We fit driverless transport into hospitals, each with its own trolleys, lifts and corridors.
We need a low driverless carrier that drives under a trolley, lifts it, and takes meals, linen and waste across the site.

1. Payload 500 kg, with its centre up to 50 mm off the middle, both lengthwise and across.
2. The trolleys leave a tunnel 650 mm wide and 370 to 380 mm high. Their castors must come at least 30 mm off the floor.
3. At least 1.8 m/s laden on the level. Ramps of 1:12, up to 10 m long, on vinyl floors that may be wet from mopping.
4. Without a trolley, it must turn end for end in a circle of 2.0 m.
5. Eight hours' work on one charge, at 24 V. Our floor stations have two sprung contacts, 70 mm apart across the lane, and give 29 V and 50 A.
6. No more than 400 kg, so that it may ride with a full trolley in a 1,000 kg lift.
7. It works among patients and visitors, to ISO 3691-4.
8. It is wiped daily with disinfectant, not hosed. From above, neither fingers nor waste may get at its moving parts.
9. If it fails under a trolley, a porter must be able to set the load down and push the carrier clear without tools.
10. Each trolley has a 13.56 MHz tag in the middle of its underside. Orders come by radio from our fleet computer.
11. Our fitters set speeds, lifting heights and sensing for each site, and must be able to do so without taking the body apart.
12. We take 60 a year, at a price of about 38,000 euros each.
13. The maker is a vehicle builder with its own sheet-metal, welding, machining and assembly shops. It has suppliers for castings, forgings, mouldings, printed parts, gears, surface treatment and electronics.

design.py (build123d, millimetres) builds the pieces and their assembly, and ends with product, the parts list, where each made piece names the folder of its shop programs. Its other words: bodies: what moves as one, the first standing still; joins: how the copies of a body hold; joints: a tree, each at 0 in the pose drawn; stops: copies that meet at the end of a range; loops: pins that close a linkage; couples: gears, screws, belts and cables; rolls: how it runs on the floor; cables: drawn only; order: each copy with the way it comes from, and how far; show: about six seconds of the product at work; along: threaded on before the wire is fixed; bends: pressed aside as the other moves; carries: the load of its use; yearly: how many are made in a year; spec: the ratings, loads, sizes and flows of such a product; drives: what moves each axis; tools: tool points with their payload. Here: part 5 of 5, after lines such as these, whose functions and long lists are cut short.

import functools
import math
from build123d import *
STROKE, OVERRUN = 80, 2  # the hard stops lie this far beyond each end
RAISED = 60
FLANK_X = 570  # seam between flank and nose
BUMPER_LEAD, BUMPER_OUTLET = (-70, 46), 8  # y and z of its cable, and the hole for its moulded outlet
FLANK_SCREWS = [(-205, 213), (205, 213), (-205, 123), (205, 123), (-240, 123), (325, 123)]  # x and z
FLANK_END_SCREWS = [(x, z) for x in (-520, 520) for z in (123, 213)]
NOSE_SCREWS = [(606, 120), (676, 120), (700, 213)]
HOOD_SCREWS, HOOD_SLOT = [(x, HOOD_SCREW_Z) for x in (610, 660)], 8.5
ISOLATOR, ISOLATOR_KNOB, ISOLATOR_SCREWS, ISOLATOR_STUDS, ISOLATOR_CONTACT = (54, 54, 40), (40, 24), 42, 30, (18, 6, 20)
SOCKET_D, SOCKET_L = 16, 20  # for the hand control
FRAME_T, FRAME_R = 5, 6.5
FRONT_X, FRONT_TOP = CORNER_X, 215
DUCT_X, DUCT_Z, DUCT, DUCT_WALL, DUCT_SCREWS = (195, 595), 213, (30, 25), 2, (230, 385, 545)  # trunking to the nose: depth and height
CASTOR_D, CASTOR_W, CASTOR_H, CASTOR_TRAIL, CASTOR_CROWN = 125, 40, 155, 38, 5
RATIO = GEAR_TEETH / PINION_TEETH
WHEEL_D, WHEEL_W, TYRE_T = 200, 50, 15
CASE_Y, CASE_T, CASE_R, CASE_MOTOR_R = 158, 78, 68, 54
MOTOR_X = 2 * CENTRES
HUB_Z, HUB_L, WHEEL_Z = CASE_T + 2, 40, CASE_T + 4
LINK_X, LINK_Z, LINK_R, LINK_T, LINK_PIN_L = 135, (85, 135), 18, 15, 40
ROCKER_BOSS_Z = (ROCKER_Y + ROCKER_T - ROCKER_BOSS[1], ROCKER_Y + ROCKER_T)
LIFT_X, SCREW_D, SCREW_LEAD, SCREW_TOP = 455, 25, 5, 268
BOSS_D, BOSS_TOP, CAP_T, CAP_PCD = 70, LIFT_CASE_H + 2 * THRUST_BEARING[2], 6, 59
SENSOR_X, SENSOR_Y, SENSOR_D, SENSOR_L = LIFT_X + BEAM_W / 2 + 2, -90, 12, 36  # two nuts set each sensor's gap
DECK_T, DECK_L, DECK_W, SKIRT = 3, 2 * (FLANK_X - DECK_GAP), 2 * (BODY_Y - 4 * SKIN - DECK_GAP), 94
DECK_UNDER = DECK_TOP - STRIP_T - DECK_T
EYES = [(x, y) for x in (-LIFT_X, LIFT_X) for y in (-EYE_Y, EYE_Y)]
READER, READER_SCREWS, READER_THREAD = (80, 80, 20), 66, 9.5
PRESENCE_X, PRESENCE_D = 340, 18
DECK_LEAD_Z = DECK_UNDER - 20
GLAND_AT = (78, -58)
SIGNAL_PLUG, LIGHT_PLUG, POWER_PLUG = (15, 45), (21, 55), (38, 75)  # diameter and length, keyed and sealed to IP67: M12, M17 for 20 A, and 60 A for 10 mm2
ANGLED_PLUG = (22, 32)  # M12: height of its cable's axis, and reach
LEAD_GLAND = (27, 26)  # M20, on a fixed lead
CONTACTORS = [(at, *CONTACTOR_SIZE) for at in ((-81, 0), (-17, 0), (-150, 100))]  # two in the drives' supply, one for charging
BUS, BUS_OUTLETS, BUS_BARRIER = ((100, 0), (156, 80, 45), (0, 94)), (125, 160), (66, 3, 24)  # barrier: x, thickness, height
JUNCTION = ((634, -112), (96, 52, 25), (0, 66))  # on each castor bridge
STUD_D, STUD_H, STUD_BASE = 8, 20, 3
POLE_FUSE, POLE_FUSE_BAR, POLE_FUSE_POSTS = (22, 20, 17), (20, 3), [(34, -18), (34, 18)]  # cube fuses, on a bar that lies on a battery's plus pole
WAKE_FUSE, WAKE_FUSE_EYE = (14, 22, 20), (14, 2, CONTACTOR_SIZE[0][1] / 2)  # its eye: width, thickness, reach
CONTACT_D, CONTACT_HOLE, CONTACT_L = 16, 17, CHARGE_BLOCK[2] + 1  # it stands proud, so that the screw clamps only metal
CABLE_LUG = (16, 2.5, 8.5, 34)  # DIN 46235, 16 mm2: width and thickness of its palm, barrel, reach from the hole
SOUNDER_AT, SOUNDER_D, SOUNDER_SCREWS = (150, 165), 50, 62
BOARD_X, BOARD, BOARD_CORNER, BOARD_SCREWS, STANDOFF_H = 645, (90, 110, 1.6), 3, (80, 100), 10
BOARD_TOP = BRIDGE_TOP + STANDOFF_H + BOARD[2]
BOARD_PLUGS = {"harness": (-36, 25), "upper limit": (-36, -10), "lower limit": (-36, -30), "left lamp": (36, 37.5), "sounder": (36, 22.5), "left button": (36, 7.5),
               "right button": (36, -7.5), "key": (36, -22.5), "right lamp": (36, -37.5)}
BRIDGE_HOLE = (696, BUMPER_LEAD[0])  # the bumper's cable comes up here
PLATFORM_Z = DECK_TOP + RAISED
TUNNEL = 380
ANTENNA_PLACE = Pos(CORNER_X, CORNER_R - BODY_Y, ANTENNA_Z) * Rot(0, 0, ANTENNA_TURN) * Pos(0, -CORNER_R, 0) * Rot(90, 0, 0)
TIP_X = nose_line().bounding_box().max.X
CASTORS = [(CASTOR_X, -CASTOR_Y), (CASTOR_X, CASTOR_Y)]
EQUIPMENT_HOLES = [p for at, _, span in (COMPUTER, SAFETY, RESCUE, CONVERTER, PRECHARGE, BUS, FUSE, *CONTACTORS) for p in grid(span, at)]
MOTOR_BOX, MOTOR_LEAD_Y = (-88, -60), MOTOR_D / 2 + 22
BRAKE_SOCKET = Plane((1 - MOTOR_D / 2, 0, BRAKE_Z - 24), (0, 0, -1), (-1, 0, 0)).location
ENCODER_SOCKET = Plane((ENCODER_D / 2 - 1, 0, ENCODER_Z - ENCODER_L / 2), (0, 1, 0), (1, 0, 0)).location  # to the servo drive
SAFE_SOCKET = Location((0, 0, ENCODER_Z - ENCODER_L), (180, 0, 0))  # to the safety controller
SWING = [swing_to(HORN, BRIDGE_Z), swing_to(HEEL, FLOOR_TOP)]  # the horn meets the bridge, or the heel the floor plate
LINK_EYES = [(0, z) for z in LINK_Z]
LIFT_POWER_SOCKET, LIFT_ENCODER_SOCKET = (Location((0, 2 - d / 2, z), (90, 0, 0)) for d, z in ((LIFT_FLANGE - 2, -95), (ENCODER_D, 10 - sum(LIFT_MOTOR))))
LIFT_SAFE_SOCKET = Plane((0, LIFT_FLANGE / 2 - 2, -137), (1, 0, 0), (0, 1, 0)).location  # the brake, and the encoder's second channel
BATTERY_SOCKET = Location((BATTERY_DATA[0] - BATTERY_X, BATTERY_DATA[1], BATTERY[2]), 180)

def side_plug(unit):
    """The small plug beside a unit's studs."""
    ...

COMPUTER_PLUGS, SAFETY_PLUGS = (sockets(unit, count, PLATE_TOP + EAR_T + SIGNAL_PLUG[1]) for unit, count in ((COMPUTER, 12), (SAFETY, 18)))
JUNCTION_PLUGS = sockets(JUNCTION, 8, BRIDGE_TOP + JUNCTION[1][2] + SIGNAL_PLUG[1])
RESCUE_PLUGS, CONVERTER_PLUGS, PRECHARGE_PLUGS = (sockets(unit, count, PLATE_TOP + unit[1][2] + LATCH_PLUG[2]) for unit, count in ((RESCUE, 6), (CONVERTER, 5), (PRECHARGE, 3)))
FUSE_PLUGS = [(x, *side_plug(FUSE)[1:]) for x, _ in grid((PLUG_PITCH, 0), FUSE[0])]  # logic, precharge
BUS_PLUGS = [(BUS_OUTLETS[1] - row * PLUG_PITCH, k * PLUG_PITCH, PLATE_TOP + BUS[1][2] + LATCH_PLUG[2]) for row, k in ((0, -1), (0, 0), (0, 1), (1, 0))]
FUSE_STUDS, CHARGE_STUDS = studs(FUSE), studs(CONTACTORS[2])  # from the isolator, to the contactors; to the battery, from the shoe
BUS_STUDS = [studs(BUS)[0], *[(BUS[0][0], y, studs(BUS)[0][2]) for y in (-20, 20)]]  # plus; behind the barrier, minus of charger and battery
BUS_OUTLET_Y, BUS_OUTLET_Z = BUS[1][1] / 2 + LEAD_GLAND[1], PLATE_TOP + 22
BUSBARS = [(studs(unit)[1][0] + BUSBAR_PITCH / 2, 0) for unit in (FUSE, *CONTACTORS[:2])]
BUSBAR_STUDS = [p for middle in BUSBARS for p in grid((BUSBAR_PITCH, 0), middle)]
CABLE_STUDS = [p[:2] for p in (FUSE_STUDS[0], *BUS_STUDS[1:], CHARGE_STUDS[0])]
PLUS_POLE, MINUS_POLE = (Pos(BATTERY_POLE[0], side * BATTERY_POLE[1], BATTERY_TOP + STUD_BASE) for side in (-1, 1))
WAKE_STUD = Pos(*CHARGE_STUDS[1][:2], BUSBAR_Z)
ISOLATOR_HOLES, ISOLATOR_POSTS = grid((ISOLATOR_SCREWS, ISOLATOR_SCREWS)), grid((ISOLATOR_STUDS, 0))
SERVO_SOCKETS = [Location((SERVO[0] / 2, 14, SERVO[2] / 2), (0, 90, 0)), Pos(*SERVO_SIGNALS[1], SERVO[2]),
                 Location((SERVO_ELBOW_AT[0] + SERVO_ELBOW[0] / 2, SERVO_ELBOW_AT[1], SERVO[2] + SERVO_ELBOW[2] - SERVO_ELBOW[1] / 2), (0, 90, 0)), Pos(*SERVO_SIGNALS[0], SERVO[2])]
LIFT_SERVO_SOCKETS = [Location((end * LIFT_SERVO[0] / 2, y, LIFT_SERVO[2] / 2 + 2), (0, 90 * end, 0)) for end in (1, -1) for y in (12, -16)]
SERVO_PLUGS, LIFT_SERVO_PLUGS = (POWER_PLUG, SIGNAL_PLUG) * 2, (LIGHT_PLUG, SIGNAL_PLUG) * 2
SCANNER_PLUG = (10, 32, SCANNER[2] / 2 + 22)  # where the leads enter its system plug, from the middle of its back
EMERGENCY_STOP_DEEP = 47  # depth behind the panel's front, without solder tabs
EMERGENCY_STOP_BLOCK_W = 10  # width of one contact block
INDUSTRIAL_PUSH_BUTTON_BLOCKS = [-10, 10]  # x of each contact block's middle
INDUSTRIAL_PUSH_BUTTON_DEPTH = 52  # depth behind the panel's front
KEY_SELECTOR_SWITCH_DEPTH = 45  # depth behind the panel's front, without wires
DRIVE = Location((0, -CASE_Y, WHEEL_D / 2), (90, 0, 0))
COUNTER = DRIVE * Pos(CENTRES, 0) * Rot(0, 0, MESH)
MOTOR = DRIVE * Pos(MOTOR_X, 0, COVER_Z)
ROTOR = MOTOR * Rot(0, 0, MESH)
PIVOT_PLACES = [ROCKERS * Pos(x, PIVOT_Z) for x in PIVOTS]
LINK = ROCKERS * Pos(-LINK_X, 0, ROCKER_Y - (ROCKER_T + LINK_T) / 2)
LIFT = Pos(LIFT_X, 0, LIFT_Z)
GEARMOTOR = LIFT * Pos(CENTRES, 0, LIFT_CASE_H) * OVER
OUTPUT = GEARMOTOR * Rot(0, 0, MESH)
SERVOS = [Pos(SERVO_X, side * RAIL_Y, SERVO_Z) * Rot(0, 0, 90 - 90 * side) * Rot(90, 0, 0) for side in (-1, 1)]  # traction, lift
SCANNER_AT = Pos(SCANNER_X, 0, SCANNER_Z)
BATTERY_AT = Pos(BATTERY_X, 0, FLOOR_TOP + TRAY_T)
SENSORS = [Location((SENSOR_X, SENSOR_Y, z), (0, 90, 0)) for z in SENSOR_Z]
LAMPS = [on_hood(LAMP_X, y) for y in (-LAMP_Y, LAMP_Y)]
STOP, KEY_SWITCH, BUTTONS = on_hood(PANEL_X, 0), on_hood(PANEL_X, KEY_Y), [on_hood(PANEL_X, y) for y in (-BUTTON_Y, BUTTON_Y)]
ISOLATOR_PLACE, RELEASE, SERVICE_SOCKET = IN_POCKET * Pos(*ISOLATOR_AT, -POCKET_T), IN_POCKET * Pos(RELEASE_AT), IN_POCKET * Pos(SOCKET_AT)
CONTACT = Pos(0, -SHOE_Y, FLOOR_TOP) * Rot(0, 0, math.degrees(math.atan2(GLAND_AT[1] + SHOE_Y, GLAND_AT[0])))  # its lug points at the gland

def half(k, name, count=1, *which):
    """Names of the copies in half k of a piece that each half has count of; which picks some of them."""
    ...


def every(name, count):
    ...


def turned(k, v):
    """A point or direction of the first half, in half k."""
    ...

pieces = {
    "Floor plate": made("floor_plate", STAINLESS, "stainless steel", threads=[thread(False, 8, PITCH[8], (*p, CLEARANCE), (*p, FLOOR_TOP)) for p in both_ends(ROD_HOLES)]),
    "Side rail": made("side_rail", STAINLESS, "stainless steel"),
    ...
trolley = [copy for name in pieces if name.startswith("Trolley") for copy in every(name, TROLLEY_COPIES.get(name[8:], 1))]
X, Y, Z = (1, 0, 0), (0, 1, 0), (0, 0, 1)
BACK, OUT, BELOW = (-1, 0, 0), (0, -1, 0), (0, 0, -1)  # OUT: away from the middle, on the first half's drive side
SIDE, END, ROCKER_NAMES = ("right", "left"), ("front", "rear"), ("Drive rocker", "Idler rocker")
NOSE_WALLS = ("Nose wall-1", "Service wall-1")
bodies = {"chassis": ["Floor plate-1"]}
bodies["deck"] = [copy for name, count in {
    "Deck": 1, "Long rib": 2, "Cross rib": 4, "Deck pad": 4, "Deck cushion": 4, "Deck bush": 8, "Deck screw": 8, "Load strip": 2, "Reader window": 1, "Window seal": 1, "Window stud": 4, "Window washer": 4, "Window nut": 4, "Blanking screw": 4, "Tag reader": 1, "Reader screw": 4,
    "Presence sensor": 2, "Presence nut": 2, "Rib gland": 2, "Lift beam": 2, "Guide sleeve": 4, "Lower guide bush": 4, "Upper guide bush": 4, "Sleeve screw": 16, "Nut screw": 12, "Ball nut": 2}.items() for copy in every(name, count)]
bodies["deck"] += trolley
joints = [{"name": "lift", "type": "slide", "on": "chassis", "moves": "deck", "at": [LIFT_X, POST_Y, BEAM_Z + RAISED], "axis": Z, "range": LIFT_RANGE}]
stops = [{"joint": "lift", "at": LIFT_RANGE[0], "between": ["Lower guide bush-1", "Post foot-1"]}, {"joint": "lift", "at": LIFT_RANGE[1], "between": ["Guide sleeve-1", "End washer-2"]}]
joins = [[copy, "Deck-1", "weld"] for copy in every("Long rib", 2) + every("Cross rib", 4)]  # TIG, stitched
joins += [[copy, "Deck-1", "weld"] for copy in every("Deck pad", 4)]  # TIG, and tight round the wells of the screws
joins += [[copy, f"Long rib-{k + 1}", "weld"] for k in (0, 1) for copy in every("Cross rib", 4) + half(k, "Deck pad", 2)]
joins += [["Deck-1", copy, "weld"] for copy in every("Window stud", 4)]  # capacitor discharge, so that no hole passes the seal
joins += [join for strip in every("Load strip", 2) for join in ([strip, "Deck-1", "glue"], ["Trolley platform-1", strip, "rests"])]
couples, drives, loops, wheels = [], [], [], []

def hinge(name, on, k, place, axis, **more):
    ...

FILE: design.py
for k, (side, end) in enumerate(zip(SIDE, END)):
    h = functools.partial(half, k)
    one = lambda name, count=1, i=0: h(name, count, i)[0]
    arm, wheel, counter, rotor, spindle, output = f"{side} arm", f"{side} wheel", f"{side} countershaft", f"{side} rotor", f"{end} spindle", f"{end} lift motor"
    idler, link = f"{side} idler", f"{side} link"
    pinion_set = lambda i: [one(name, 2, i) for name in ("Pinion", "Pinion key", "Pinion washer", "Pinion screw")]
    for i, body in enumerate((arm, idler)):  # an idler's castor is the other half's second
        bodies[body] = [one(ROCKER_NAMES[i]), one("Rocker boss", 2, i), one("Castor seat", 2, i), one("Link pin", 2, i), *h("Pivot bush", 6, 2 * i, 2 * i + 1),
                        *half(k ^ i, "Castor plate", 2, i), *half(k ^ i, "Castor screw", 8, *range(4 * i, 4 * i + 4))]
        joins += [[one(name, 2, i), one(ROCKER_NAMES[i]), "weld"] for name in ("Rocker boss", "Castor seat")]  # TIG fillets; where a face is level, in a chamfer and dressed flush
        joins += [[copy, one("Rocker boss", 2, i), "press"] for copy in h("Pivot bush", 6, 2 * i, 2 * i + 1)]
    bodies[arm] += [*h("Gear case"), *h("Case gasket"), *h("Case cover"), *h("Dowel", 2), *h("Cover screw", 9), *h("Shaft seal"), *h("Wheel bearing outer"), *h("Gear bearing outer", 3),
                    *h("Drive motor stator"), *h("Drive brake"), *h("Drive encoder"), *h("Motor screw", 4), *h("Rocker spacer"), *h("Rocker dowel", 2), *h("Rocker screw", 4), *h("Wheel guard"), *h("Guard screw", 3)]
    bodies[link] = [*h("Rocker link"), *h("Pivot bush", 6, 4, 5)]
    bodies[wheel] = [*h("Wheel shaft"), *h("Wheel bearing inner"), one("Gear bearing inner", 3), *h("Wheel gear"), *h("Wheel gear key"), *h("Drive wheel"), *h("Drive tyre"), *h("Wheel key"), one("End washer", 3), one("End screw", 3)]
    bodies[counter] = [*h("Countershaft"), *h("Gear bearing inner", 3, 1, 2), one("Gear", 2), one("Gear key", 2), *h("Circlip")]
    bodies[rotor] = [*h("Drive motor rotor"), *h("Drive brake disc"), *pinion_set(0)]
    bodies[spindle] = [*h("Ball screw"), *h("Thrust bearing inner", 2), *h("Gear spacer"), one("Gear", 2, 1), one("Gear key", 2, 1), *h("Spindle nut")]
    bodies[output] = [*h("Lift motor shaft"), *pinion_set(1)]

    pivots, eyes = [(p * Pos(0, 0, sum(ROCKER_BOSS_Z) / 2)).position for p in PIVOT_PLACES], [(LINK * Pos(*p, LINK_T / 2)).position for p in LINK_EYES]
    hinge(arm, "chassis", k, pivots[0], Y, range=SWING)
    hinge(idler, "chassis", k, pivots[1], Y)
    hinge(link, arm, k, eyes[1], Y)
    loops.append({"between": [link, idler], "at": turned(k, eyes[0]), "axis": turned(k, Y)})
    stops += [{"joint": arm, "at": angle, "between": [one("Drive rocker"), stop]} for angle, stop in zip(SWING, (one("Castor bridge"), "Floor plate-1"))]
    for name, place in ((wheel, DRIVE * Pos(0, 0, WHEEL_Z + WHEEL_W / 2)), (counter, COUNTER), (rotor, MOTOR)):
        hinge(name, arm, k, place.position, OUT if k else Y)
    hinge(spindle, "chassis", k, (LIFT * Pos(0, 0, BOSS_TOP)).position, Z)
    hinge(output, "chassis", k, GEARMOTOR.position, Z)
    bodies[f"{end} key"] = h("Key switch lock")
    hinge(f"{end} key", "chassis", k, KEY_SWITCH.position, KEY_SWITCH.z_axis.direction, range=[-90, 0], holds_by=[one("Key switch lock"), one("Key switch")])
    wheels.append([wheel, one("Drive tyre")])
    for i, castor in enumerate(CASTORS):
        swivel, roller = f"{end} castor {i + 1}", f"{end} castor wheel {i + 1}"
        bodies[swivel], bodies[roller] = h("Castor fork", 2, i), h("Castor wheel", 2, i)
        hinge(swivel, (arm, f"{SIDE[1 - k]} idler")[i], k, (*castor, CASTOR_H), Z)
        hinge(roller, swivel, k, (castor[0] - CASTOR_TRAIL * (-1) ** k, castor[1], CASTOR_D / 2), OUT if k else Y)
        wheels.append([roller, one("Castor wheel", 2, i)])
    couples += [
        {"follows": counter, "drive": wheel, "ratio": -RATIO, "between": [one("Countershaft"), one("Wheel gear")]},
        {"follows": rotor, "drive": counter, "ratio": -RATIO, "between": [one("Pinion", 2), one("Gear", 2)]},
        {"follows": spindle, "drive": "lift", "ratio": -360 / SCREW_LEAD, "between": [one("Ball screw"), one("Ball nut")], "unit": True},
        {"follows": output, "drive": spindle, "ratio": -RATIO, "between": [one("Pinion", 2, 1), one("Gear", 2, 1)]},
    ]
    drives += [
        # 2.4 N m through 16:1 at 95 %; 2.0 m/s takes 3060 rpm. Its peak of 7.2 N m starts the laden vehicle over a 10 mm sill.
        # The brakes give 1280 N: 840 kg stop from 2.0 m/s in 2.2 m with delay, wear and tolerance, and in 3.9 m down 1:12, within the 5 m field.
        {"joint": wheel, "by": [one("Drive motor stator"), one("Drive motor rotor")], "rated": 36, "peak": 109, "speed": 1146, "brake": True},
        # 1.8 N m through 4:1 at 97 % on a lead of 5 at 90 %. The current is limited to that, which the hard stops bear.
        {"joint": "lift", "by": [one("Lift gearbox"), one("Lift motor shaft")], "rated": 7800, "peak": 7800, "speed": 15.6, "brake": True},
    ]

    joins += [[one(name), "Floor plate-1", "weld"] for name in ("Side rail", "Front wall", "Cross member", "Battery tray")]  # MIG fillets
    joins += [[copy, "Floor plate-1", "weld"] for copy in h("Splash wall", 2)]
    joins += [[copy, one("Front wall"), "weld"] for copy in h("Nose rib", 2) + h("Corner rib", 2)]  # their tips are dressed to a template of the nose
    joins += [[one("Castor bridge"), other, "weld"] for other in ("Side rail-1", "Side rail-2", one("Front wall"), one("Bulkhead"))]
    joins += [[one(name), rail, "weld"] for name in ("Front wall", "Bulkhead") for rail in every("Side rail", 2)]
    joins += [[one("Hood top"), one("Hood band"), "weld"], [one("Bumper band"), NOSE_WALLS[k], "weld"]]  # TIG, ground flush
    joins += [[one(strip), one(base), "glue"] for strip, base in (("Bumper", "Bumper band"), ("Side wiper", "Side panel"), ("End wiper", "Hood top"))]
    joins += [[one("Key switch contacts"), one("Key switch"), "press"]]  # the carrier clamps on the barrel with its own screw
    # Every screw and rod that carries no current gets thread-locking compound; only those in turning shafts are listed
    joins += [[one("Pinion screw", 2), one("Drive motor rotor"), "glue"], [one("Pinion screw", 2, 1), one("Lift motor shaft"), "glue"], [one("End screw", 3), one("Wheel shaft"), "glue"]]
    # The bearings' inner rings are pressed on; their outer rings slide in case and cover.
    joins += [[copy, one("Gear case"), "press"] for copy in (*h("Dowel", 2), *h("Rocker dowel", 2), one("Shaft seal"), one("Link pin", 2))]
    joins += [[one("Link pin", 2, 1), one("Idler rocker"), "press"], *[[copy, one("Rocker link"), "press"] for copy in h("Pivot bush", 6, 4, 5)]]
    joins += [[copy, one("Wheel shaft"), "press"] for copy in (one("Wheel bearing inner"), one("Gear bearing inner", 3), one("Wheel gear"))]
    joins += [[copy, one("Countershaft"), "press"] for copy in (*h("Gear bearing inner", 3, 1, 2), one("Gear", 2))]
    joins += [[copy, one("Ball screw"), "press"] for copy in h("Thrust bearing inner", 2)]
    for i in (0, 1):
        joins += [[one("Guide post", 2, i), one("Post foot", 2, i), "press"], *[[one(name, 2, i), one("Guide sleeve", 2, i), "press"] for name in ("Lower guide bush", "Upper guide bush")]]

joins += [["Release switch contacts-1", "Release switch-1", "press"]]  # as the key switch's
for name, moving, fixed, place, turn in (("release key", "Release switch lock", "Release switch", RELEASE, [-45, 45]), ("isolator knob", "Isolator knob", "Isolator", ISOLATOR_PLACE, [0, 90])):
    bodies[name] = every(moving, 1)
    hinge(name, "chassis", 1, place.position, X, range=turn, holds_by=every(moving, 1) + every(fixed, 1))


# ---------------------------------------------------------------- order of assembly
def put(copies, way=Z, travel=400, k=0):
    return {"put": [copies] if isinstance(copies, str) else copies, "from": turned(k, way), "travel": travel}


def group(name, steps, way=Z, travel=400, k=0):
    """Built on the bench, then put in as one."""
    return [{"group": name, "steps": steps}, put("@" + name, way, travel, k)]


def bench(k):
    """Steps for half k: one(name, count, i) names a copy, and step(copies, way, travel) puts it."""
    return functools.partial(half, k), lambda name, count=1, i=0: half(k, name, count, i)[0], functools.partial(put, k=k)


def radial(place):
    return tuple(place.x_axis.direction)


def motor_steps(k, parts, i, place, way):
    h, one, step = bench(k)
    return [step([one(name) for name in parts]), step(one("Pinion key", 2, i), radial(place), 15), *[step(one(name, 2, i), way, 30) for name in ("Pinion", "Pinion washer", "Pinion screw")]]


def along(copies, k, *moves):
    """Put in by several straight moves, listed from its place outward."""
    return {"put": [copies] if isinstance(copies, str) else copies, "path": [turned(k, move) for move in moves]}


def rocker_steps(k):
    """Each rocker is lowered inside the rail's flange, and its neck is slid under the bridge."""
    h, one, step = bench(k)
    steps = []
    for i, (name, way) in enumerate(zip(ROCKER_NAMES, (1, -1))):
        title = f"{SIDE[k]} {name.lower()}"
        steps += [{"group": title, "steps": [
            step(one(name)), step(one("Rocker boss", 2, i), Y, 40), step(one("Castor seat", 2, i), Y, 20), *[step(one("Link pin", 2, 1), Y, 40)] * i,
            step(one("Pivot bush", 6, 2 * i), Y, 30), step(one("Pivot bush", 6, 2 * i + 1), OUT, 30), step(one("Pivot pin", 2, i), OUT, 130),
            step(one("Pivot block", 4, 2 * i), Y, 30), step(one("Pivot block", 4, 2 * i + 1), OUT, 30), step(h("Set screw", 4, 2 * i, 2 * i + 1), Z, 20)]},
            along("@" + title, k, (-110 * way, 0, 0), (0, 0, 28), (0, 35, 0), (0, 0, 300)), step(h("Block screw", 8, *range(4 * i, 4 * i + 4)), BELOW, 40)]
    return steps + group(f"{SIDE[k]} link", [step(one("Rocker link")), step(one("Pivot bush", 6, 4), OUT, 20), step(one("Pivot bush", 6, 5), Y, 20)], Y, 40, k)


def drive_steps(k):
    """Each bearing is pressed on its shaft by the inner ring; the shafts then slide into the case in mesh."""
    h, one, step = bench(k)
    side = SIDE[k]
    bearing = lambda i: [one("Gear bearing outer", 3, i), one("Gear bearing inner", 3, i)]
    wheel_shaft = [step(one("Wheel shaft")), step(one("Wheel gear key"), X, 15), step(one("Wheel gear"), Y, 70), step(bearing(0), Y, 20), step(h("Wheel bearing outer") + h("Wheel bearing inner"), OUT, 70)]
    countershaft = [step(one("Countershaft")), step(one("Gear key", 2), radial(COUNTER), 15), step(one("Gear", 2), Y, 40), step(one("Circlip"), Y, 20), step(bearing(1), Y, 20), step(bearing(2), OUT, 20)]
    return [{"group": f"{side} drive unit", "steps": [
        step(one("Gear case")), step(one("Shaft seal"), OUT, 20), step(h("Dowel", 2), Y, 20), step(h("Rocker dowel", 2), OUT, 20), step(one("Link pin", 2), OUT, 30),
        *group(f"{side} gear train", [*group(f"{side} wheel shaft", wheel_shaft), *group(f"{side} countershaft", countershaft, X, 80, k)], Y, 140, k),
        step(one("Case gasket"), Y, 30), step(one("Case cover"), Y, 30), step(h("Cover screw", 9), Y, 40),
        *group(f"{side} motor", motor_steps(k, ("Drive motor stator", "Drive motor rotor", "Drive brake", "Drive brake disc", "Drive encoder"), 0, ROTOR, OUT), Y, 60, k),
        step(h("Motor screw", 4), Y, 30), step(one("Wheel key"), X, 15), step(one("Wheel guard"), OUT, 60), step(h("Guard screw", 3), OUT, 20), step(one("Rocker spacer"), OUT, 50)]},
        along(f"@{side} drive unit", k, (0, 22, 0), (0, 0, 10), (0, 13, 0), (0, 0, 300)), step(h("Rocker screw", 4), OUT, 100),
        step(h("Drive wheel") + h("Drive tyre"), OUT, 80), step(one("End washer", 3), OUT, 40), step(one("End screw", 3), OUT, 50)]


def lift_steps(k):
    h, one, step = bench(k)
    end = END[k]
    posts = [s for i in (0, 1) for s in group(f"{end} post {i + 1}", [step(one("Post foot", 2, i)), step(one("Guide post", 2, i), Z, 80)])]
    sleeves = [s for i in (0, 1) for s in group(f"{end} sleeve {i + 1}", [step(one("Guide sleeve", 2, i)), step(one("Upper guide bush", 2, i), BELOW, 110), step(one("Lower guide bush", 2, i), BELOW, 40)], Z, 50)]
    carriage = [step(one("Lift beam")), *sleeves, step(h("Sleeve screw", 8), BELOW, 60), step(h("Ball screw") + h("Ball nut"), BELOW, 120), step(h("Nut screw", 6), BELOW, 30)]
    return [
        *posts, step(h("Foot screw", 8), Z, 40),  # the feet stand in their pilots; only the lift case is set in its screws' play, by the carriage
        step(one("Sensor mast")), step(h("Mast screw", 2), Z, 300), step(h("Limit sensor", 2), BACK, 50), step(h("Sensor nut", 4, 0, 2), BACK, 20), step(h("Sensor nut", 4, 1, 3), X, 30),
        *group(f"{end} lift unit", [
            step(one("Lift case")), *[step([one("Thrust bearing outer", 2, i), one("Thrust bearing inner", 2, i)], Z, 50) for i in (0, 1)], step(one("Bearing cap"), Z, 20), step(h("Cap screw", 4), Z, 30),
            *group(f"{end} gearmotor", motor_steps(k, ("Lift gearbox", "Lift motor", "Lift motor shaft"), 1, OUTPUT, BELOW), Z, 250), step(h("Gearmotor screw", 4), Z, 30), *group(f"{end} carriage", carriage, Z, 260),
            step(one("Gear spacer"), BELOW, 60), step(one("Gear key", 2, 1), X, 15), step(one("Gear", 2, 1), BELOW, 40), step(one("Spindle nut"), BELOW, 20)]),
        step(h("Lift case screw", 4), Z, 70), step(h("End washer", 3, 1, 2), Z, 100), step(h("End screw", 3, 1, 2), Z, 110),
    ]


ON_PLATE = len([*BUSBAR_STUDS, *CABLE_STUDS, WAKE_STUD])
ON_BATTERIES = ON_PLATE + 4 + 3  # poles and fuses


def terminal_steps(first, last, way):
    return [put(every(name, last)[first:], way, 25) for name in ("Terminal washer", "Terminal nut")]


def pocket_steps():
    """In the rear nose, whose outside looks BACK."""
    return group("service pocket", [
        put("Service pocket-1"), put(["Isolator-1", "Isolator knob-1"], X, 110), put(every("Isolator screw", 4), BACK, 20), *terminal_steps(ON_BATTERIES, ON_BATTERIES + len(ISOLATOR_POSTS), X),
        put(["Release switch-1", "Release switch lock-1"], BACK, 70), put("Release switch nut-1", X, 90), put("Release switch contacts-1", X, 90),
        put("Service socket-1", BACK, 70), put("Socket nut-1", X, 90)], BACK, 150) + [put(every("Pocket screw", 2), BACK, 20)]


def flank_steps(k, name, count):
    return [put(half(k, name, 2 * count, *range(first, first + count)), way, 20, k) for first, way in ((0, OUT), (count, Y))]


def nose_steps(k):
    h, one, step = bench(k)
    end, nuts = END[k], lambda row: step(h("Levelling nut", 9, *range(3 * row, 3 * row + 3)), Z, 50)
    return [
        step(one("Slot liner"), X, 150), step(h("Liner screw", 2), X, 20), step(one("Sounder"), X, 150), step(h("Sounder screw", 2), X, 20), step(h("Levelling rod", 3), Z, 20), nuts(0), nuts(1),
        *group(f"{end} scanner", [step(h("Scanner") + h("Scanner optics")), step(one("Scanner plate"), BACK, 20), step(h("Scanner screw", 4), BACK, 20)], Z, 200), nuts(2),
        step(one("Bridge gland"), Z, 20), step(h("Board standoff", 4), Z, 20), step(one("Nose board"), Z, 200), step(h("Board screw", 4), Z, 20),
        step(one("Safety junction"), Z, 200), step(h("Junction screw", 2), Z, 20), *(pocket_steps() if k else []),
        step(h("Hood bracket", 2), Z, 100), step(h("Bracket washer", 4), BACK, 20), step(h("Bracket screw", 4), BACK, 20),
        *group(f"{end} nose", [step(NOSE_WALLS[k]), step(one("Bumper band"), BELOW, 50)], X, 300, k), *flank_steps(k, "Nose screw", len(NOSE_SCREWS)), step(one("Bumper"), X, 80),
    ]


def skin_steps(k):
    """Hood and side panel follow the deck, so that their wipers are laid against its skirt."""
    h, one, step = bench(k)
    out, corner = tuple(STOP.z_axis.direction), tuple(ANTENNA_PLACE.z_axis.direction)
    against = lambda way: tuple(-c for c in way)
    return [
        *group(f"{END[k]} hood", [
            step(one("Hood band")), step(one("Hood top"), Z, 80), step(h("Amber lamp", 2), out, 30), step(h("Lamp nut", 2), against(out), 25),
            step(h("Emergency stop") + h("Emergency stop head"), out, 30), step(h("Key switch") + h("Key switch lock"), out, 30),
            *[step([one("Start button", 2, i), one("Start button cap", 2, i)], out, 30) for i in (0, 1)],
            *[step(h("Emergency stop" + part) + h("Start button" + part, 2) + h("Key switch" + part), against(out), 25) for part in (" nut", " contacts")],
            step(one("Antenna"), corner, 30), step(one("Antenna nut"), against(corner), 25), step(one("End wiper"), BACK, 20)]),
        *flank_steps(k, "Hood screw", len(HOOD_SCREWS)),
        *group(f"{SIDE[k]} panel", [step(one("Side panel")), step(one("Side wiper"), Y, 20)], OUT, 50, k), step(h("Flank screw", len(FLANK_SCREWS + FLANK_END_SCREWS)), OUT, 20),
    ]


EQUIPMENT = ["Vehicle computer-1", "Safety controller-1", "Rescue unit-1", "Converter-1", "Precharge unit-1", "Distribution block-1", "Fuse box-1", *every("Contactor", 3)]
order = [{"put": ["Floor plate-1"]}, put(every("Splash wall", 4)), *[put(every(name, 2)) for name in ("Cross member", "Battery tray", "Side rail", "Front wall", "Castor bridge", "Bulkhead")],
         put(every("Nose rib", 4) + every("Corner rib", 4))]
order += [*rocker_steps(0), *rocker_steps(1)]

for i, (k, inward_y) in enumerate(((0, -1), (1, -1), (1, 1))):
    through_notch = lambda name: along(half(i, name), k, (0, 12 * inward_y, 0), (-40, 0, 0), (0, 60 * inward_y, 0), (0, 0, 200))
    order += [through_notch("Cable duct"), put(half(i, "Duct screw", len(DUCT_SCREWS)), (0, inward_y, 0), 40, k), through_notch("Duct lid")]
order += [put(name, BELOW, 40) for name in ("Antistatic strap-1", "Strap washer-1", "Strap screw-1")]
order += [put([f"Castor {part}-{i + 1}" for part in ("plate", "fork", "wheel")], BELOW, 200) for i in range(4)] + [put(every("Castor screw", 16), BELOW, 30)]
order += [*group("collector", [put("Charge block-1"), put(every("Charge shoe", 2), BELOW, 20), put(every("Shoe washer", 4), Z, 20), put(every("Shoe screw", 4), Z, 40),
                              *[put(every(name, 2), Z, 40) for name in ("Contact sleeve", "Cable lug", "Lug washer", "Lug screw")]])]
order += [put(every("Charge block washer", 4), Z, 20), put(every("Charge block screw", 4), Z, 30)]
for k in (0, 1):
    for i, (name, way) in enumerate((("Servo drive", Y), ("Lift servo drive", OUT))):
        order += [put(half(k, name), way, 60, k), put(half(k, "Servo screw", 8, *range(4 * i, 4 * i + 4)), way, 50, k)]
order += [*drive_steps(0), *drive_steps(1), *lift_steps(0), *lift_steps(1), put(every("Pillar", 4), Z, 200)]
order += group("electrics", [put("Equipment plate-1"), put(every("Plate gland", 2), Z, 20), put(EQUIPMENT, Z, 60), put(every("Equipment screw", len(EQUIPMENT_HOLES)), Z, 20),
                             put(every("Busbar", len(BUSBARS)), Z, 30), put("Wake fuse-1", Z, 30), *terminal_steps(0, ON_PLATE, Z)])
order += [put(every("Plate screw", 4), Z, 30), put(every("Battery", 2)), put(every("Tie rod", 4), Z, 300), put(every("Battery clamp", 2), Z, 150), put(every("Tie nut", 4), Z, 30)]
order += [put(["Link fuse-1", "Main fuse-1"], Z, 30), *terminal_steps(ON_PLATE, ON_BATTERIES, Z)]
order += [*nose_steps(0), *nose_steps(1)]
order += [put(every("Deck cushion", 4), Z, 20)]
order += group("deck", [
    put("Deck-1"), *[put(every(name, count), BELOW, 120) for name, count in (("Deck pad", 4), ("Long rib", 2), ("Cross rib", 4), ("Window stud", 4))],
    *group("window", [put("Reader window-1"), put("Window seal-1", Z, 20)], BELOW, 120), put(every("Window washer", 4), BELOW, 40), put(every("Window nut", 4), BELOW, 40),
    put("Tag reader-1", BELOW, 120), put(every("Reader screw", 4), BELOW, 40), put(every("Presence sensor", 2), Z, 40), put(every("Presence nut", 2), BELOW, 40), put(every("Load strip", 2), Z, 20),
    *[put(half(k, "Rib gland"), BACK, 20, k) for k in (0, 1)]], Z, 150)  # hung on its eye bolts, with the reader's coiled lead plugged in
order += [put(every("Deck bush", 8), Z, 40), put(every("Deck screw", 8), Z, 40), put(every("Blanking screw", len(EYES)), Z, 20), *skin_steps(0), *skin_steps(1), put(trolley, Z, 450)]

# ---------------------------------------------------------------- cables
# Rails
#   Battery, 25.6 V 170 Ah, 150 A: two batteries in series, each fused on its plus pole, the link with 125 A and the main lead with 100 A; then the isolator in the rear nose; 25 mm2.
#   Drives, 25.6 V, 75 A rated and 120 A for seconds: busbars through two contactors to the distribution block, with a fuse for each drive; 2 x 10 mm2, and 2 x 2.5 for a lift.
#     Before the contactors close, the precharge unit (5 A fuse, 10 ohm, 2.6 A) fills the drives' 8.8 mF for 0.5 s, to within 0.1 V of the battery.
#     The safety controller reads the mirror contacts of both contactors and of that unit, and closes none unless all have opened.
#   Logic, 24 V 8 A: the converter, behind the 15 A fuse, supplies the computer, and the safety controller through the rescue unit; these supply all the rest; 2.5 mm2.
#   Charge, 29 V 50 A: floor shoes, through the third contactor to a 60 A fuse of its own on the plus pole, so it feeds nothing behind the isolator; 16 mm2.
#     The battery is off the shoes until the vehicle has docked the right way round. The dock wakes a flat vehicle by the converter's second input,
#     through a 10 A fuse on the contactor's stud and the isolator's auxiliary contact. With the isolator off the computer is dead, and the contactor open.
#   Reserve, 24 V 2.5 Ah: the rescue unit's own battery. It is on only while the release key or the hand control's enabling switch is held, even with the isolator off.
#   Neither pole is tied to the frame, which the antistatic strap discharges. Some 130 W of losses leave through the side rails and the skin.
# Consumers
#   Wheel motor (38 A, and 110 A for seconds at a creep): its lead to its servo drive, 3 x 6 mm2. Its brake (0.8 A) is fed only by the safety controller.
#     Its encoder: a feedback cable to that drive, and two channels of speed and direction to the safety controller.
#   Lift motor (limited to its rated 8 A) and its encoder: a power and a feedback cable from its drive. Its brake (0.4 A) and the encoder's second channel go
#     through that nose's junction to the safety controller, which stops both lifts when they are 2 mm apart.
#   Drives: logic supply, CAN and two channels of safe torque off from the safety controller, which is linked to the computer.
#   Safety junction of each nose, with one trunk to the safety controller: the stop button on two channels, the bumper on an 8k2 input of its own,
#     and the second contacts of the buttons (reset) and of the keys. Stop or bumper cuts contactors, precharge and reserve off the drives, and lets all brakes fall in.
#   Scanner (0.35 A): supply, safety outputs and field selection from the safety controller, which picks the field by the wheels' speeds; Ethernet to the computer.
#   Nose board (24 V 0.5 A and CAN from the computer): two lamps, sounder, two buttons, key switch and the two limit sensors of that end's lift.
#   Key switches: run or standby. In standby the contactors are open, and only the logic is live; the computer returns to the dock at 20 % of charge.
#   Release key: wheels free, run, lower; it springs back to "run" from both sides. It wakes the rescue unit, and the safety controller reads it and keeps the contactors open.
#     Wheels free: both wheel brakes open, until the key is let go, stop or bumper is touched, or a wheel passes 0.3 m/s.
#     Lower: the reserve feeds the distribution block by a plus and a minus lead of its own, 2.5 mm2, and both lift drives run the deck down in step, at 4 mm/s and 2 A each.
#     With a lift drive dead, the relays of both short their motors; the safety controller opens the lift brakes and holds the end that leads, until the trolley stands on its castors.
#   Service socket, to the rescue unit: 24 V in or out, CAN, and the hand control's enabling switch, which does what the release key does for a helper who walks alongside.
#   Batteries: CAN from each to the computer, with charge, current and temperature.
#   Tag reader (24 V and CAN from the computer, by a coiled lead that lets the deck be hoisted 600): the two presence sensors.
#   Antennas: coaxial cables to the computer. Charge contactor: coil and mirror contact to the computer.
# Each cable on a stud has a lug under the washer and a rubber boot, and the cables are tied to each other every 100; these are not drawn
BEND = 3.5  # radius of a bend, in diameters
RED, BLACK, ORANGE, GREEN, YELLOW, GREY = (f"{colour} rubber" for colour in ("red", "black", "orange", "green", "yellow", "grey"))
RUNS = [263.5 + 6 * k for k in range(5)]  # heights at which cables cross, 9 and more under the lowered deck's ribs
NOSE_RUN, JUNCTION_RUN = 238, 284  # over the front wall, and over the plugs of the junction
cables = []


def run(body, d, *corners):
    """Points and directions of a cable that one body holds along these corners."""
    corners = [Vector(p) for p in corners]
    legs = [(b - a).normalized() for a, b in zip(corners, corners[1:])]
    way = [(corners[0], legs[0])]
    for corner, before, after in zip(corners[1:], legs, legs[1:]):
        turn = math.radians(before.get_angle(after)) / 2
        reach, middle = BEND * d * math.tan(turn), corner + (after - before).normalized() * BEND * d * (1 / math.cos(turn) - 1)
        way += [(corner - before * reach, before), (middle, (before + after).normalized()), (corner + after * reach, after)]
    return [[body, [round(c, 2) for c in point], [round(c, 3) for c in heading]] for point, heading in [*way, (corners[-1], legs[-1])]]


def lay(d, finish, *corners, on="chassis", start=()):
    """A cable; start is the run on a moving body from which it hangs in a free bow."""
    cables.append({"d": d, "finish": finish, "through": [*(run(start[0], d, *start[1:]) if start else []), *run(on, d, *corners)]})


def rise(socket, z):
    return [socket, (socket[0], socket[1], z)]


def behind(place, depth, lead=20):
    """The way along its axis into the back of a fitting."""
    return [tuple((place * Pos(0, 0, -depth - back)).position) for back in (lead, 0)]


def on_board(name, z):
    x, y = BOARD_PLUGS[name]
    return rise((BOARD_X + x, y, BOARD_TOP), z)


def lane(x, y, z, level):
    """Down at x, under the rail's flange, then through the duct to the nose."""
    return [(x, math.copysign(LANE_Y, y), level), (x, y - math.copysign(55, y), z), (x, y, z), (DUCT_X[1] + 35, y, z)]


def patch(d, colour, start, end, level):
    """From one upright socket to another."""
    lay(d, colour, *rise(start, level), *rise(end, level)[::-1])


def place(frame, point):
    return tuple((frame * Pos(point)).position)


def plug_end(socket, size=SIGNAL_PLUG):
    return place(socket, (0, 0, size[1]))


def angled_end(socket):
    return place(socket, (ANGLED_PLUG[1], 0, ANGLED_PLUG[0]))


def moved(point, x=0, y=0, z=0):
    return (point[0] + x, point[1] + y, point[2] + z)


def in_rear(*points):
    return [turned(1, p) for p in points]


LANE_Y, RISER_Y, CONTROL_Y, SUPPLY_Y, SUPPLY_Z = 195, 203, 190, 216, 200
computer, safety, rescue, converter, precharge, junction = COMPUTER_PLUGS, SAFETY_PLUGS, RESCUE_PLUGS, CONVERTER_PLUGS, PRECHARGE_PLUGS, JUNCTION_PLUGS
minus = place(MINUS_POLE, (0, 0, 4))
plus, charge = (place(PLUS_POLE, (*post, POLE_FUSE[2] + STUD_BASE + 4)) for post in POLE_FUSE_POSTS)

# battery and charge
lay(10, BLACK, plus, (195, -146, 280), (120, -146, 308), (-120, -146, 308), (-175, -140, minus[2] + 4), *in_rear(minus))
lay(10, BLACK, minus, (185, 88, minus[2]), BUS_STUDS[2])
for start, way, bend, post in ((in_rear(plus), lane(118, -290, DUCT_Z + 5.2, 262), (660, -175), ISOLATOR_POSTS[1]),
                               ([FUSE_STUDS[0], (-160, 42, 252), (-105, 62, 258)], lane(100, -290, DUCT_Z - 5.2, 252), (685, -205), ISOLATOR_POSTS[0])):
    lug = place(ISOLATOR_PLACE, (*post, -ISOLATOR[2] - STUD_BASE - 4))
    lay(10, RED, *start, *in_rear(*way, (*bend, NOSE_RUN - 6), *rise(lug, NOSE_RUN - 6)[::-1]))
barrel = place(CONTACT, (CABLE_LUG[3], 0, CONTACT_L + CABLE_LUG[2] / 2))
for k, (colour, post) in enumerate(((BLACK, BUS_STUDS[1]), (RED, CHARGE_STUDS[1]))):
    lay(8, colour, *[turned(k, p) for p in (barrel, (*GLAND_AT, barrel[2]), (*GLAND_AT, post[2] + 4))], post)
lay(8, RED, CHARGE_STUDS[0], (-198, 96, 276), *in_rear(charge))

# logic
patch(5, RED, FUSE_PLUGS[0], converter[0], RUNS[2])
patch(5, BLACK, BUS_PLUGS[1], converter[1], RUNS[1])
patch(5, GREY, converter[4], computer[3], RUNS[1])
patch(5, GREY, converter[3], rescue[3], RUNS[2])
patch(6, GREY, rescue[2], safety[16], RUNS[2])
patch(5, RED, rescue[5], BUS_PLUGS[2], RUNS[3])
patch(5, BLACK, rescue[0], BUS_PLUGS[3], RUNS[3])
patch(5, GREY, safety[14], computer[2], RUNS[0])
patch(4, RED, FUSE_PLUGS[1], precharge[2], RUNS[3])
patch(4, RED, precharge[0], BUS_PLUGS[0], RUNS[1])
patch(4, GREY, precharge[1], safety[4], RUNS[0])
patch(4, GREY, side_plug(CONTACTORS[0]), safety[9], RUNS[1])
patch(4, GREY, side_plug(CONTACTORS[1]), safety[13], RUNS[3])
patch(4, GREY, side_plug(CONTACTORS[2]), computer[7], RUNS[1])

# service pocket
wake = place(WAKE_STUD, (0, WAKE_FUSE_EYE[2] + WAKE_FUSE[1], WAKE_FUSE[2] / 4))
auxiliary = [place(ISOLATOR_PLACE, (x, ISOLATOR[1] / 2 + ISOLATOR_CONTACT[1], -ISOLATOR[2] / 2)) for x in (-4, 4)]
release, hand_control = [behind(RELEASE * Pos(x, 0), KEY_SELECTOR_SWITCH_DEPTH, 18) for x in INDUSTRIAL_PUSH_BUTTON_BLOCKS], behind(SERVICE_SOCKET, SOCKET_L, 50)
for d, colour, start, (x, y, z), out, over, end in (
    (4, RED, [wake], (138, -282.5, DUCT_Z - 6), 620, (705, -170, 241), rise(auxiliary[0], 218)[::-1]),
    (4, RED, rise(converter[2], RUNS[4]), (148, -282.5, DUCT_Z + 6), 620, (705, -164, 246), rise(auxiliary[1], 218)[::-1]),
    (5, GREY, rise(rescue[4], RUNS[2]), (160, -277, DUCT_Z - 7), 613, (690, -150, 244), [moved(hand_control[0], z=105), *hand_control]),
    (5, GREY, rise(rescue[1], RUNS[3]), (172, -277, DUCT_Z + 7), 613, (695, -155, 252), [moved(release[0][0], z=77), *release[0]]),
):
    lay(d, colour, *start, *in_rear(*lane(x, y, z, start[-1][2])[:-1], (out, y, z), (out, -200, over[2]), over, *end))
lay(4, YELLOW, *in_rear(*rise(junction[2], JUNCTION_RUN), (*release[1][0][:2], JUNCTION_RUN), *release[1]))

# the reader's coiled lead
LEAD_Z, READER_PLUG = RAISED + DECK_LEAD_Z, READER[0] / 2 + SIGNAL_PLUG[1]
COIL_Y, COIL_R, COIL_PITCH, COIL_QUARTERS = 130, 12, 4.5, 60
coil = [(math.sin(q * math.pi / 2), math.cos(q * math.pi / 2), -q * COIL_PITCH / 4) for q in range(COIL_QUARTERS)]
cables.append({"d": 4, "finish": GREY, "through": [
    ["deck", [0, READER_PLUG, LEAD_Z], Y], *[["deck", [x, round(COIL_Y + COIL_R * s, 2), round(LEAD_Z + 1 - COIL_R * c, 2)], [-0.06, round(c), round(s)]] for s, c, x in coil],
    *run("chassis", 4, moved(computer[6], z=6), computer[6])]})

for k, side in enumerate(SIDE):
    here = lambda *points: [turned(k, p) for p in points]
    wheel_drive, lift_drive = ([plug_end(servo * socket, size) for socket, size in zip(*plugs)] for servo, *plugs in ((SERVOS[0], SERVO_SOCKETS, SERVO_PLUGS), (SERVOS[1], LIFT_SERVO_SOCKETS, LIFT_SERVO_PLUGS)))
    arm = f"{side} arm"

    # wheel motor
    power, feedback, safe, brake = place(MOTOR, (0, MOTOR_LEAD_Y, MOTOR_BOX[1] + LEAD_GLAND[1])), angled_end(MOTOR * ENCODER_SOCKET), plug_end(MOTOR * SAFE_SOCKET), angled_end(MOTOR * BRAKE_SOCKET)
    lay(12, ORANGE, *here(moved(wheel_drive[0], -4), wheel_drive[0]), start=(arm, *here(power, moved(power, y=-6), (MOTOR_X, 20 - CASE_Y, 165), (MOTOR_X - 13, -CASE_Y - 52, 165))))
    lay(6, GREEN, *here(moved(wheel_drive[1], -30, 22), moved(wheel_drive[1], y=22), wheel_drive[1]), start=(arm, *here(*rise(feedback, 154), (feedback[0], -CASE_Y, 154))))
    for d, colour, start, (x, z), socket, level in ((6, YELLOW, (safe, moved(safe, y=10)), (MOTOR_X + 12, 165), safety[(7, 0)[k]], RUNS[(4, 0)[k]]),
                                                    (4, RED, (brake, moved(brake, y=20)), (MOTOR_X + 2, 185), safety[(15, 1)[k]], RUNS[(0, 0)[k]])):
        lay(d, colour, *here((x, RISER_Y, z), (x, RISER_Y, level)), *rise(socket, level)[::-1], start=(arm, *here(*start)))

    # lift motor
    power, feedback, safe = plug_end(GEARMOTOR * LIFT_POWER_SOCKET, LIGHT_PLUG), plug_end(GEARMOTOR * LIFT_ENCODER_SOCKET), angled_end(GEARMOTOR * LIFT_SAFE_SOCKET)
    lay(8, ORANGE, *here(power, (power[0], *lift_drive[0][1:]), lift_drive[0]))
    lay(6, GREEN, *here(feedback, (feedback[0], 90, feedback[2]), (504, 130, 162), (504, lift_drive[1][1], 162), moved(lift_drive[1], 15), lift_drive[1]))
    lay(5, YELLOW, *here(safe, moved(safe, 10), *rise((595, -72, safe[2]), JUNCTION_RUN + 2), *rise(junction[1], JUNCTION_RUN + 2)[::-1]))

    # drives and battery
    for d, y, (_, _, supply, _) in ((12, -1, wheel_drive), (8, 1, lift_drive)):
        outlet = [((-1) ** k * BUS_OUTLETS[1 - k], y * reach, z) for reach, z in ((BUS_OUTLET_Y, BUS_OUTLET_Z), (SUPPLY_Y, SUPPLY_Z))]
        lay(d, BLACK, *here(*outlet, *[(BUS_OUTLETS[1], y * SUPPLY_Y, SUPPLY_Z)] * k, moved(supply, -30), supply))
    for way, socket, level in (([(200, -CONTROL_Y), (wheel_drive[3][0], -CONTROL_Y, wheel_drive[3][2]), wheel_drive[3]], safety[(6, 11)[k]], RUNS[(0, 0)[k]]),
                               ([(215, SUPPLY_Y), (215, SUPPLY_Y, lift_drive[3][2]), (215, *lift_drive[3][1:]), lift_drive[3]], safety[(8, 10)[k]], RUNS[(0, 1)[k]])):
        lay(6, YELLOW, *rise(socket, level), *here((*way[0], level), *way[1:]))
    data, socket, level = angled_end(BATTERY_AT * BATTERY_SOCKET), computer[(4, 8)[k]], RUNS[(2, 1)[k]]
    lay(4, GREY, *here(data, moved(data, -8), (data[0] - 30, data[1], level)), *rise(socket, level)[::-1])

    # trunk to the nose
    scanner = place(SCANNER_AT, SCANNER_PLUG)
    into_scanner = lambda dy: [moved(scanner, dy - 63, dy), moved(scanner, y=dy)]
    for d, colour, socket, way, end in (
        (6, GREY, computer[(11, 1)[k]], lane(172, 277, DUCT_Z - 7, RUNS[(2, 1)[k]]), [(BOARD_X - 25, 120, 232), *on_board("harness", 232)[::-1]]),
        (6, GREEN, computer[(5, 10)[k]], lane(158, 285, DUCT_Z - 7, RUNS[(0, 1)[k]]), [(BOARD_X + 32, 200, 208), (BOARD_X + 32, 120, scanner[2]), *into_scanner(5)]),
        (4, BLACK, computer[(9, 0)[k]], lane(126, 292, DUCT_Z, RUNS[(4, 0)[k]]), [(BOARD_X + 45, 255, 230), (BOARD_X + 10, 160, JUNCTION_RUN + 22), (BOARD_X + 10, -170, JUNCTION_RUN + 22), *behind(ANTENNA_PLACE, 14, 40)]),
        (6, YELLOW, safety[(5, 3)[k]], lane(98, 285, DUCT_Z + 7, RUNS[(0, 1)[k]]), [(BOARD_X + 22, 200, 224), (BOARD_X + 22, 120, scanner[2]), *into_scanner(-5)]),
        (6, YELLOW, safety[(12, 2)[k]], lane(112, 277, DUCT_Z + 7, RUNS[(1, 0)[k]]), [(junction[5][0], 150, JUNCTION_RUN + 5), *rise(junction[5], JUNCTION_RUN + 5)[::-1]]),
    ):
        lay(d, colour, *rise(socket, way[0][2]), *here(*way, *end))

    # within the nose
    near, far = INDUSTRIAL_PUSH_BUTTON_BLOCKS
    switches = [*[(f"{hand} button", button, INDUSTRIAL_PUSH_BUTTON_DEPTH) for hand, button in zip(SIDE, BUTTONS)], ("key", KEY_SWITCH, KEY_SELECTOR_SWITCH_DEPTH)]
    from_junction = lambda port, z, end: [*rise(port, z), (FRONT_X - 10, (JUNCTION[0][1] + end[0][1]) / 2, z), moved(end[0], -26, 0, 8), *end]
    for name, lamp in zip(SIDE, LAMPS):
        lay(4, GREY, *here(*on_board(f"{name} lamp", NOSE_RUN + 18), *behind(lamp, 14)))
    for (name, fitting, depth), port in zip(switches, (junction[0], junction[7], junction[3])):
        lay(4, GREY, *here(*on_board(name, NOSE_RUN + 24), *behind(fitting * Pos(far, 0), depth)))
        lay(4, YELLOW, *here(*from_junction(port, JUNCTION_RUN + 6, behind(fitting * Pos(near, 0), depth, 14))))
    lay(5, YELLOW, *here(*from_junction(junction[4], JUNCTION_RUN + 12, behind(STOP * Pos(-EMERGENCY_STOP_BLOCK_W / 2, 0), EMERGENCY_STOP_DEEP, 18))))
    lay(4, YELLOW, *here((TIP_X - 6, *BUMPER_LEAD), (BRIDGE_HOLE[0], *BUMPER_LEAD), (*BRIDGE_HOLE, JUNCTION_RUN), *rise(junction[6], JUNCTION_RUN)[::-1]))
    lay(4, GREY, *here(*on_board("sounder", NOSE_RUN + 12), *rise((FRONT_X + FRAME_T + 14, SOUNDER_AT[0], SOUNDER_AT[1] + SOUNDER_D / 2), NOSE_RUN + 12)[::-1]))
    lower, upper = [place(sensor, (0, 0, SENSOR_L)) for sensor in SENSORS]
    lay(4, GREY, *here(lower, *rise(moved(lower, 18), 224), *on_board("lower limit", 224)[::-1]))
    lay(4, GREY, *here(upper, moved(upper, 12), (FLANK_X - 18, SENSOR_Y + 20, 229), *on_board("upper limit", 229)[::-1]))
    lay(4, GREY, *here(*rise((PRESENCE_X, 0, RAISED + DECK_UNDER + DECK_T - 30), LEAD_Z - 24), (280, 0, LEAD_Z - 24), (240, 0, LEAD_Z), (READER_PLUG, 0, LEAD_Z)), on="deck")

product = {
    "name": "Hospital trolley AGV",
    "yearly": 60,
    "pieces": pieces,
    "bodies": bodies,
    "joins": joins,
    "joints": joints,
    "stops": stops,
    "couples": couples,
    "loops": loops,
    "bends": [[copy, "Deck-1"] for copy in every("Side wiper", 2) + every("End wiper", 2)],
    "drives": drives,
    "rolls": {"along": X, "wheels": wheels},
    "tools": [{"on": "Deck-1", "at": [0, 0, PLATFORM_Z], "payload_kg": 500}],
    "carries": [{"on": every("Load strip", 2), "newtons": 4900}],
    "cables": cables,
    "order": order,
    "show": [
        {"move": {"roll": 700}, "seconds": 1.5},
        {"move": {"lift": TUNNEL - PLATFORM_Z}, "seconds": 1.3},
        {"light": True, "seconds": 0.5},
        {"move": {"lift": STROKE - RAISED}, "seconds": 2.6},
        {"move": {"roll": 0}, "seconds": 1.5},
    ],
    # 480 W is what it draws at full speed and load, from 4.3 kWh; its four motors are rated 1800 W together.
    "spec": {"grams": 340000, "volts": 24, "watts": 480, "run_hours": 8},
}
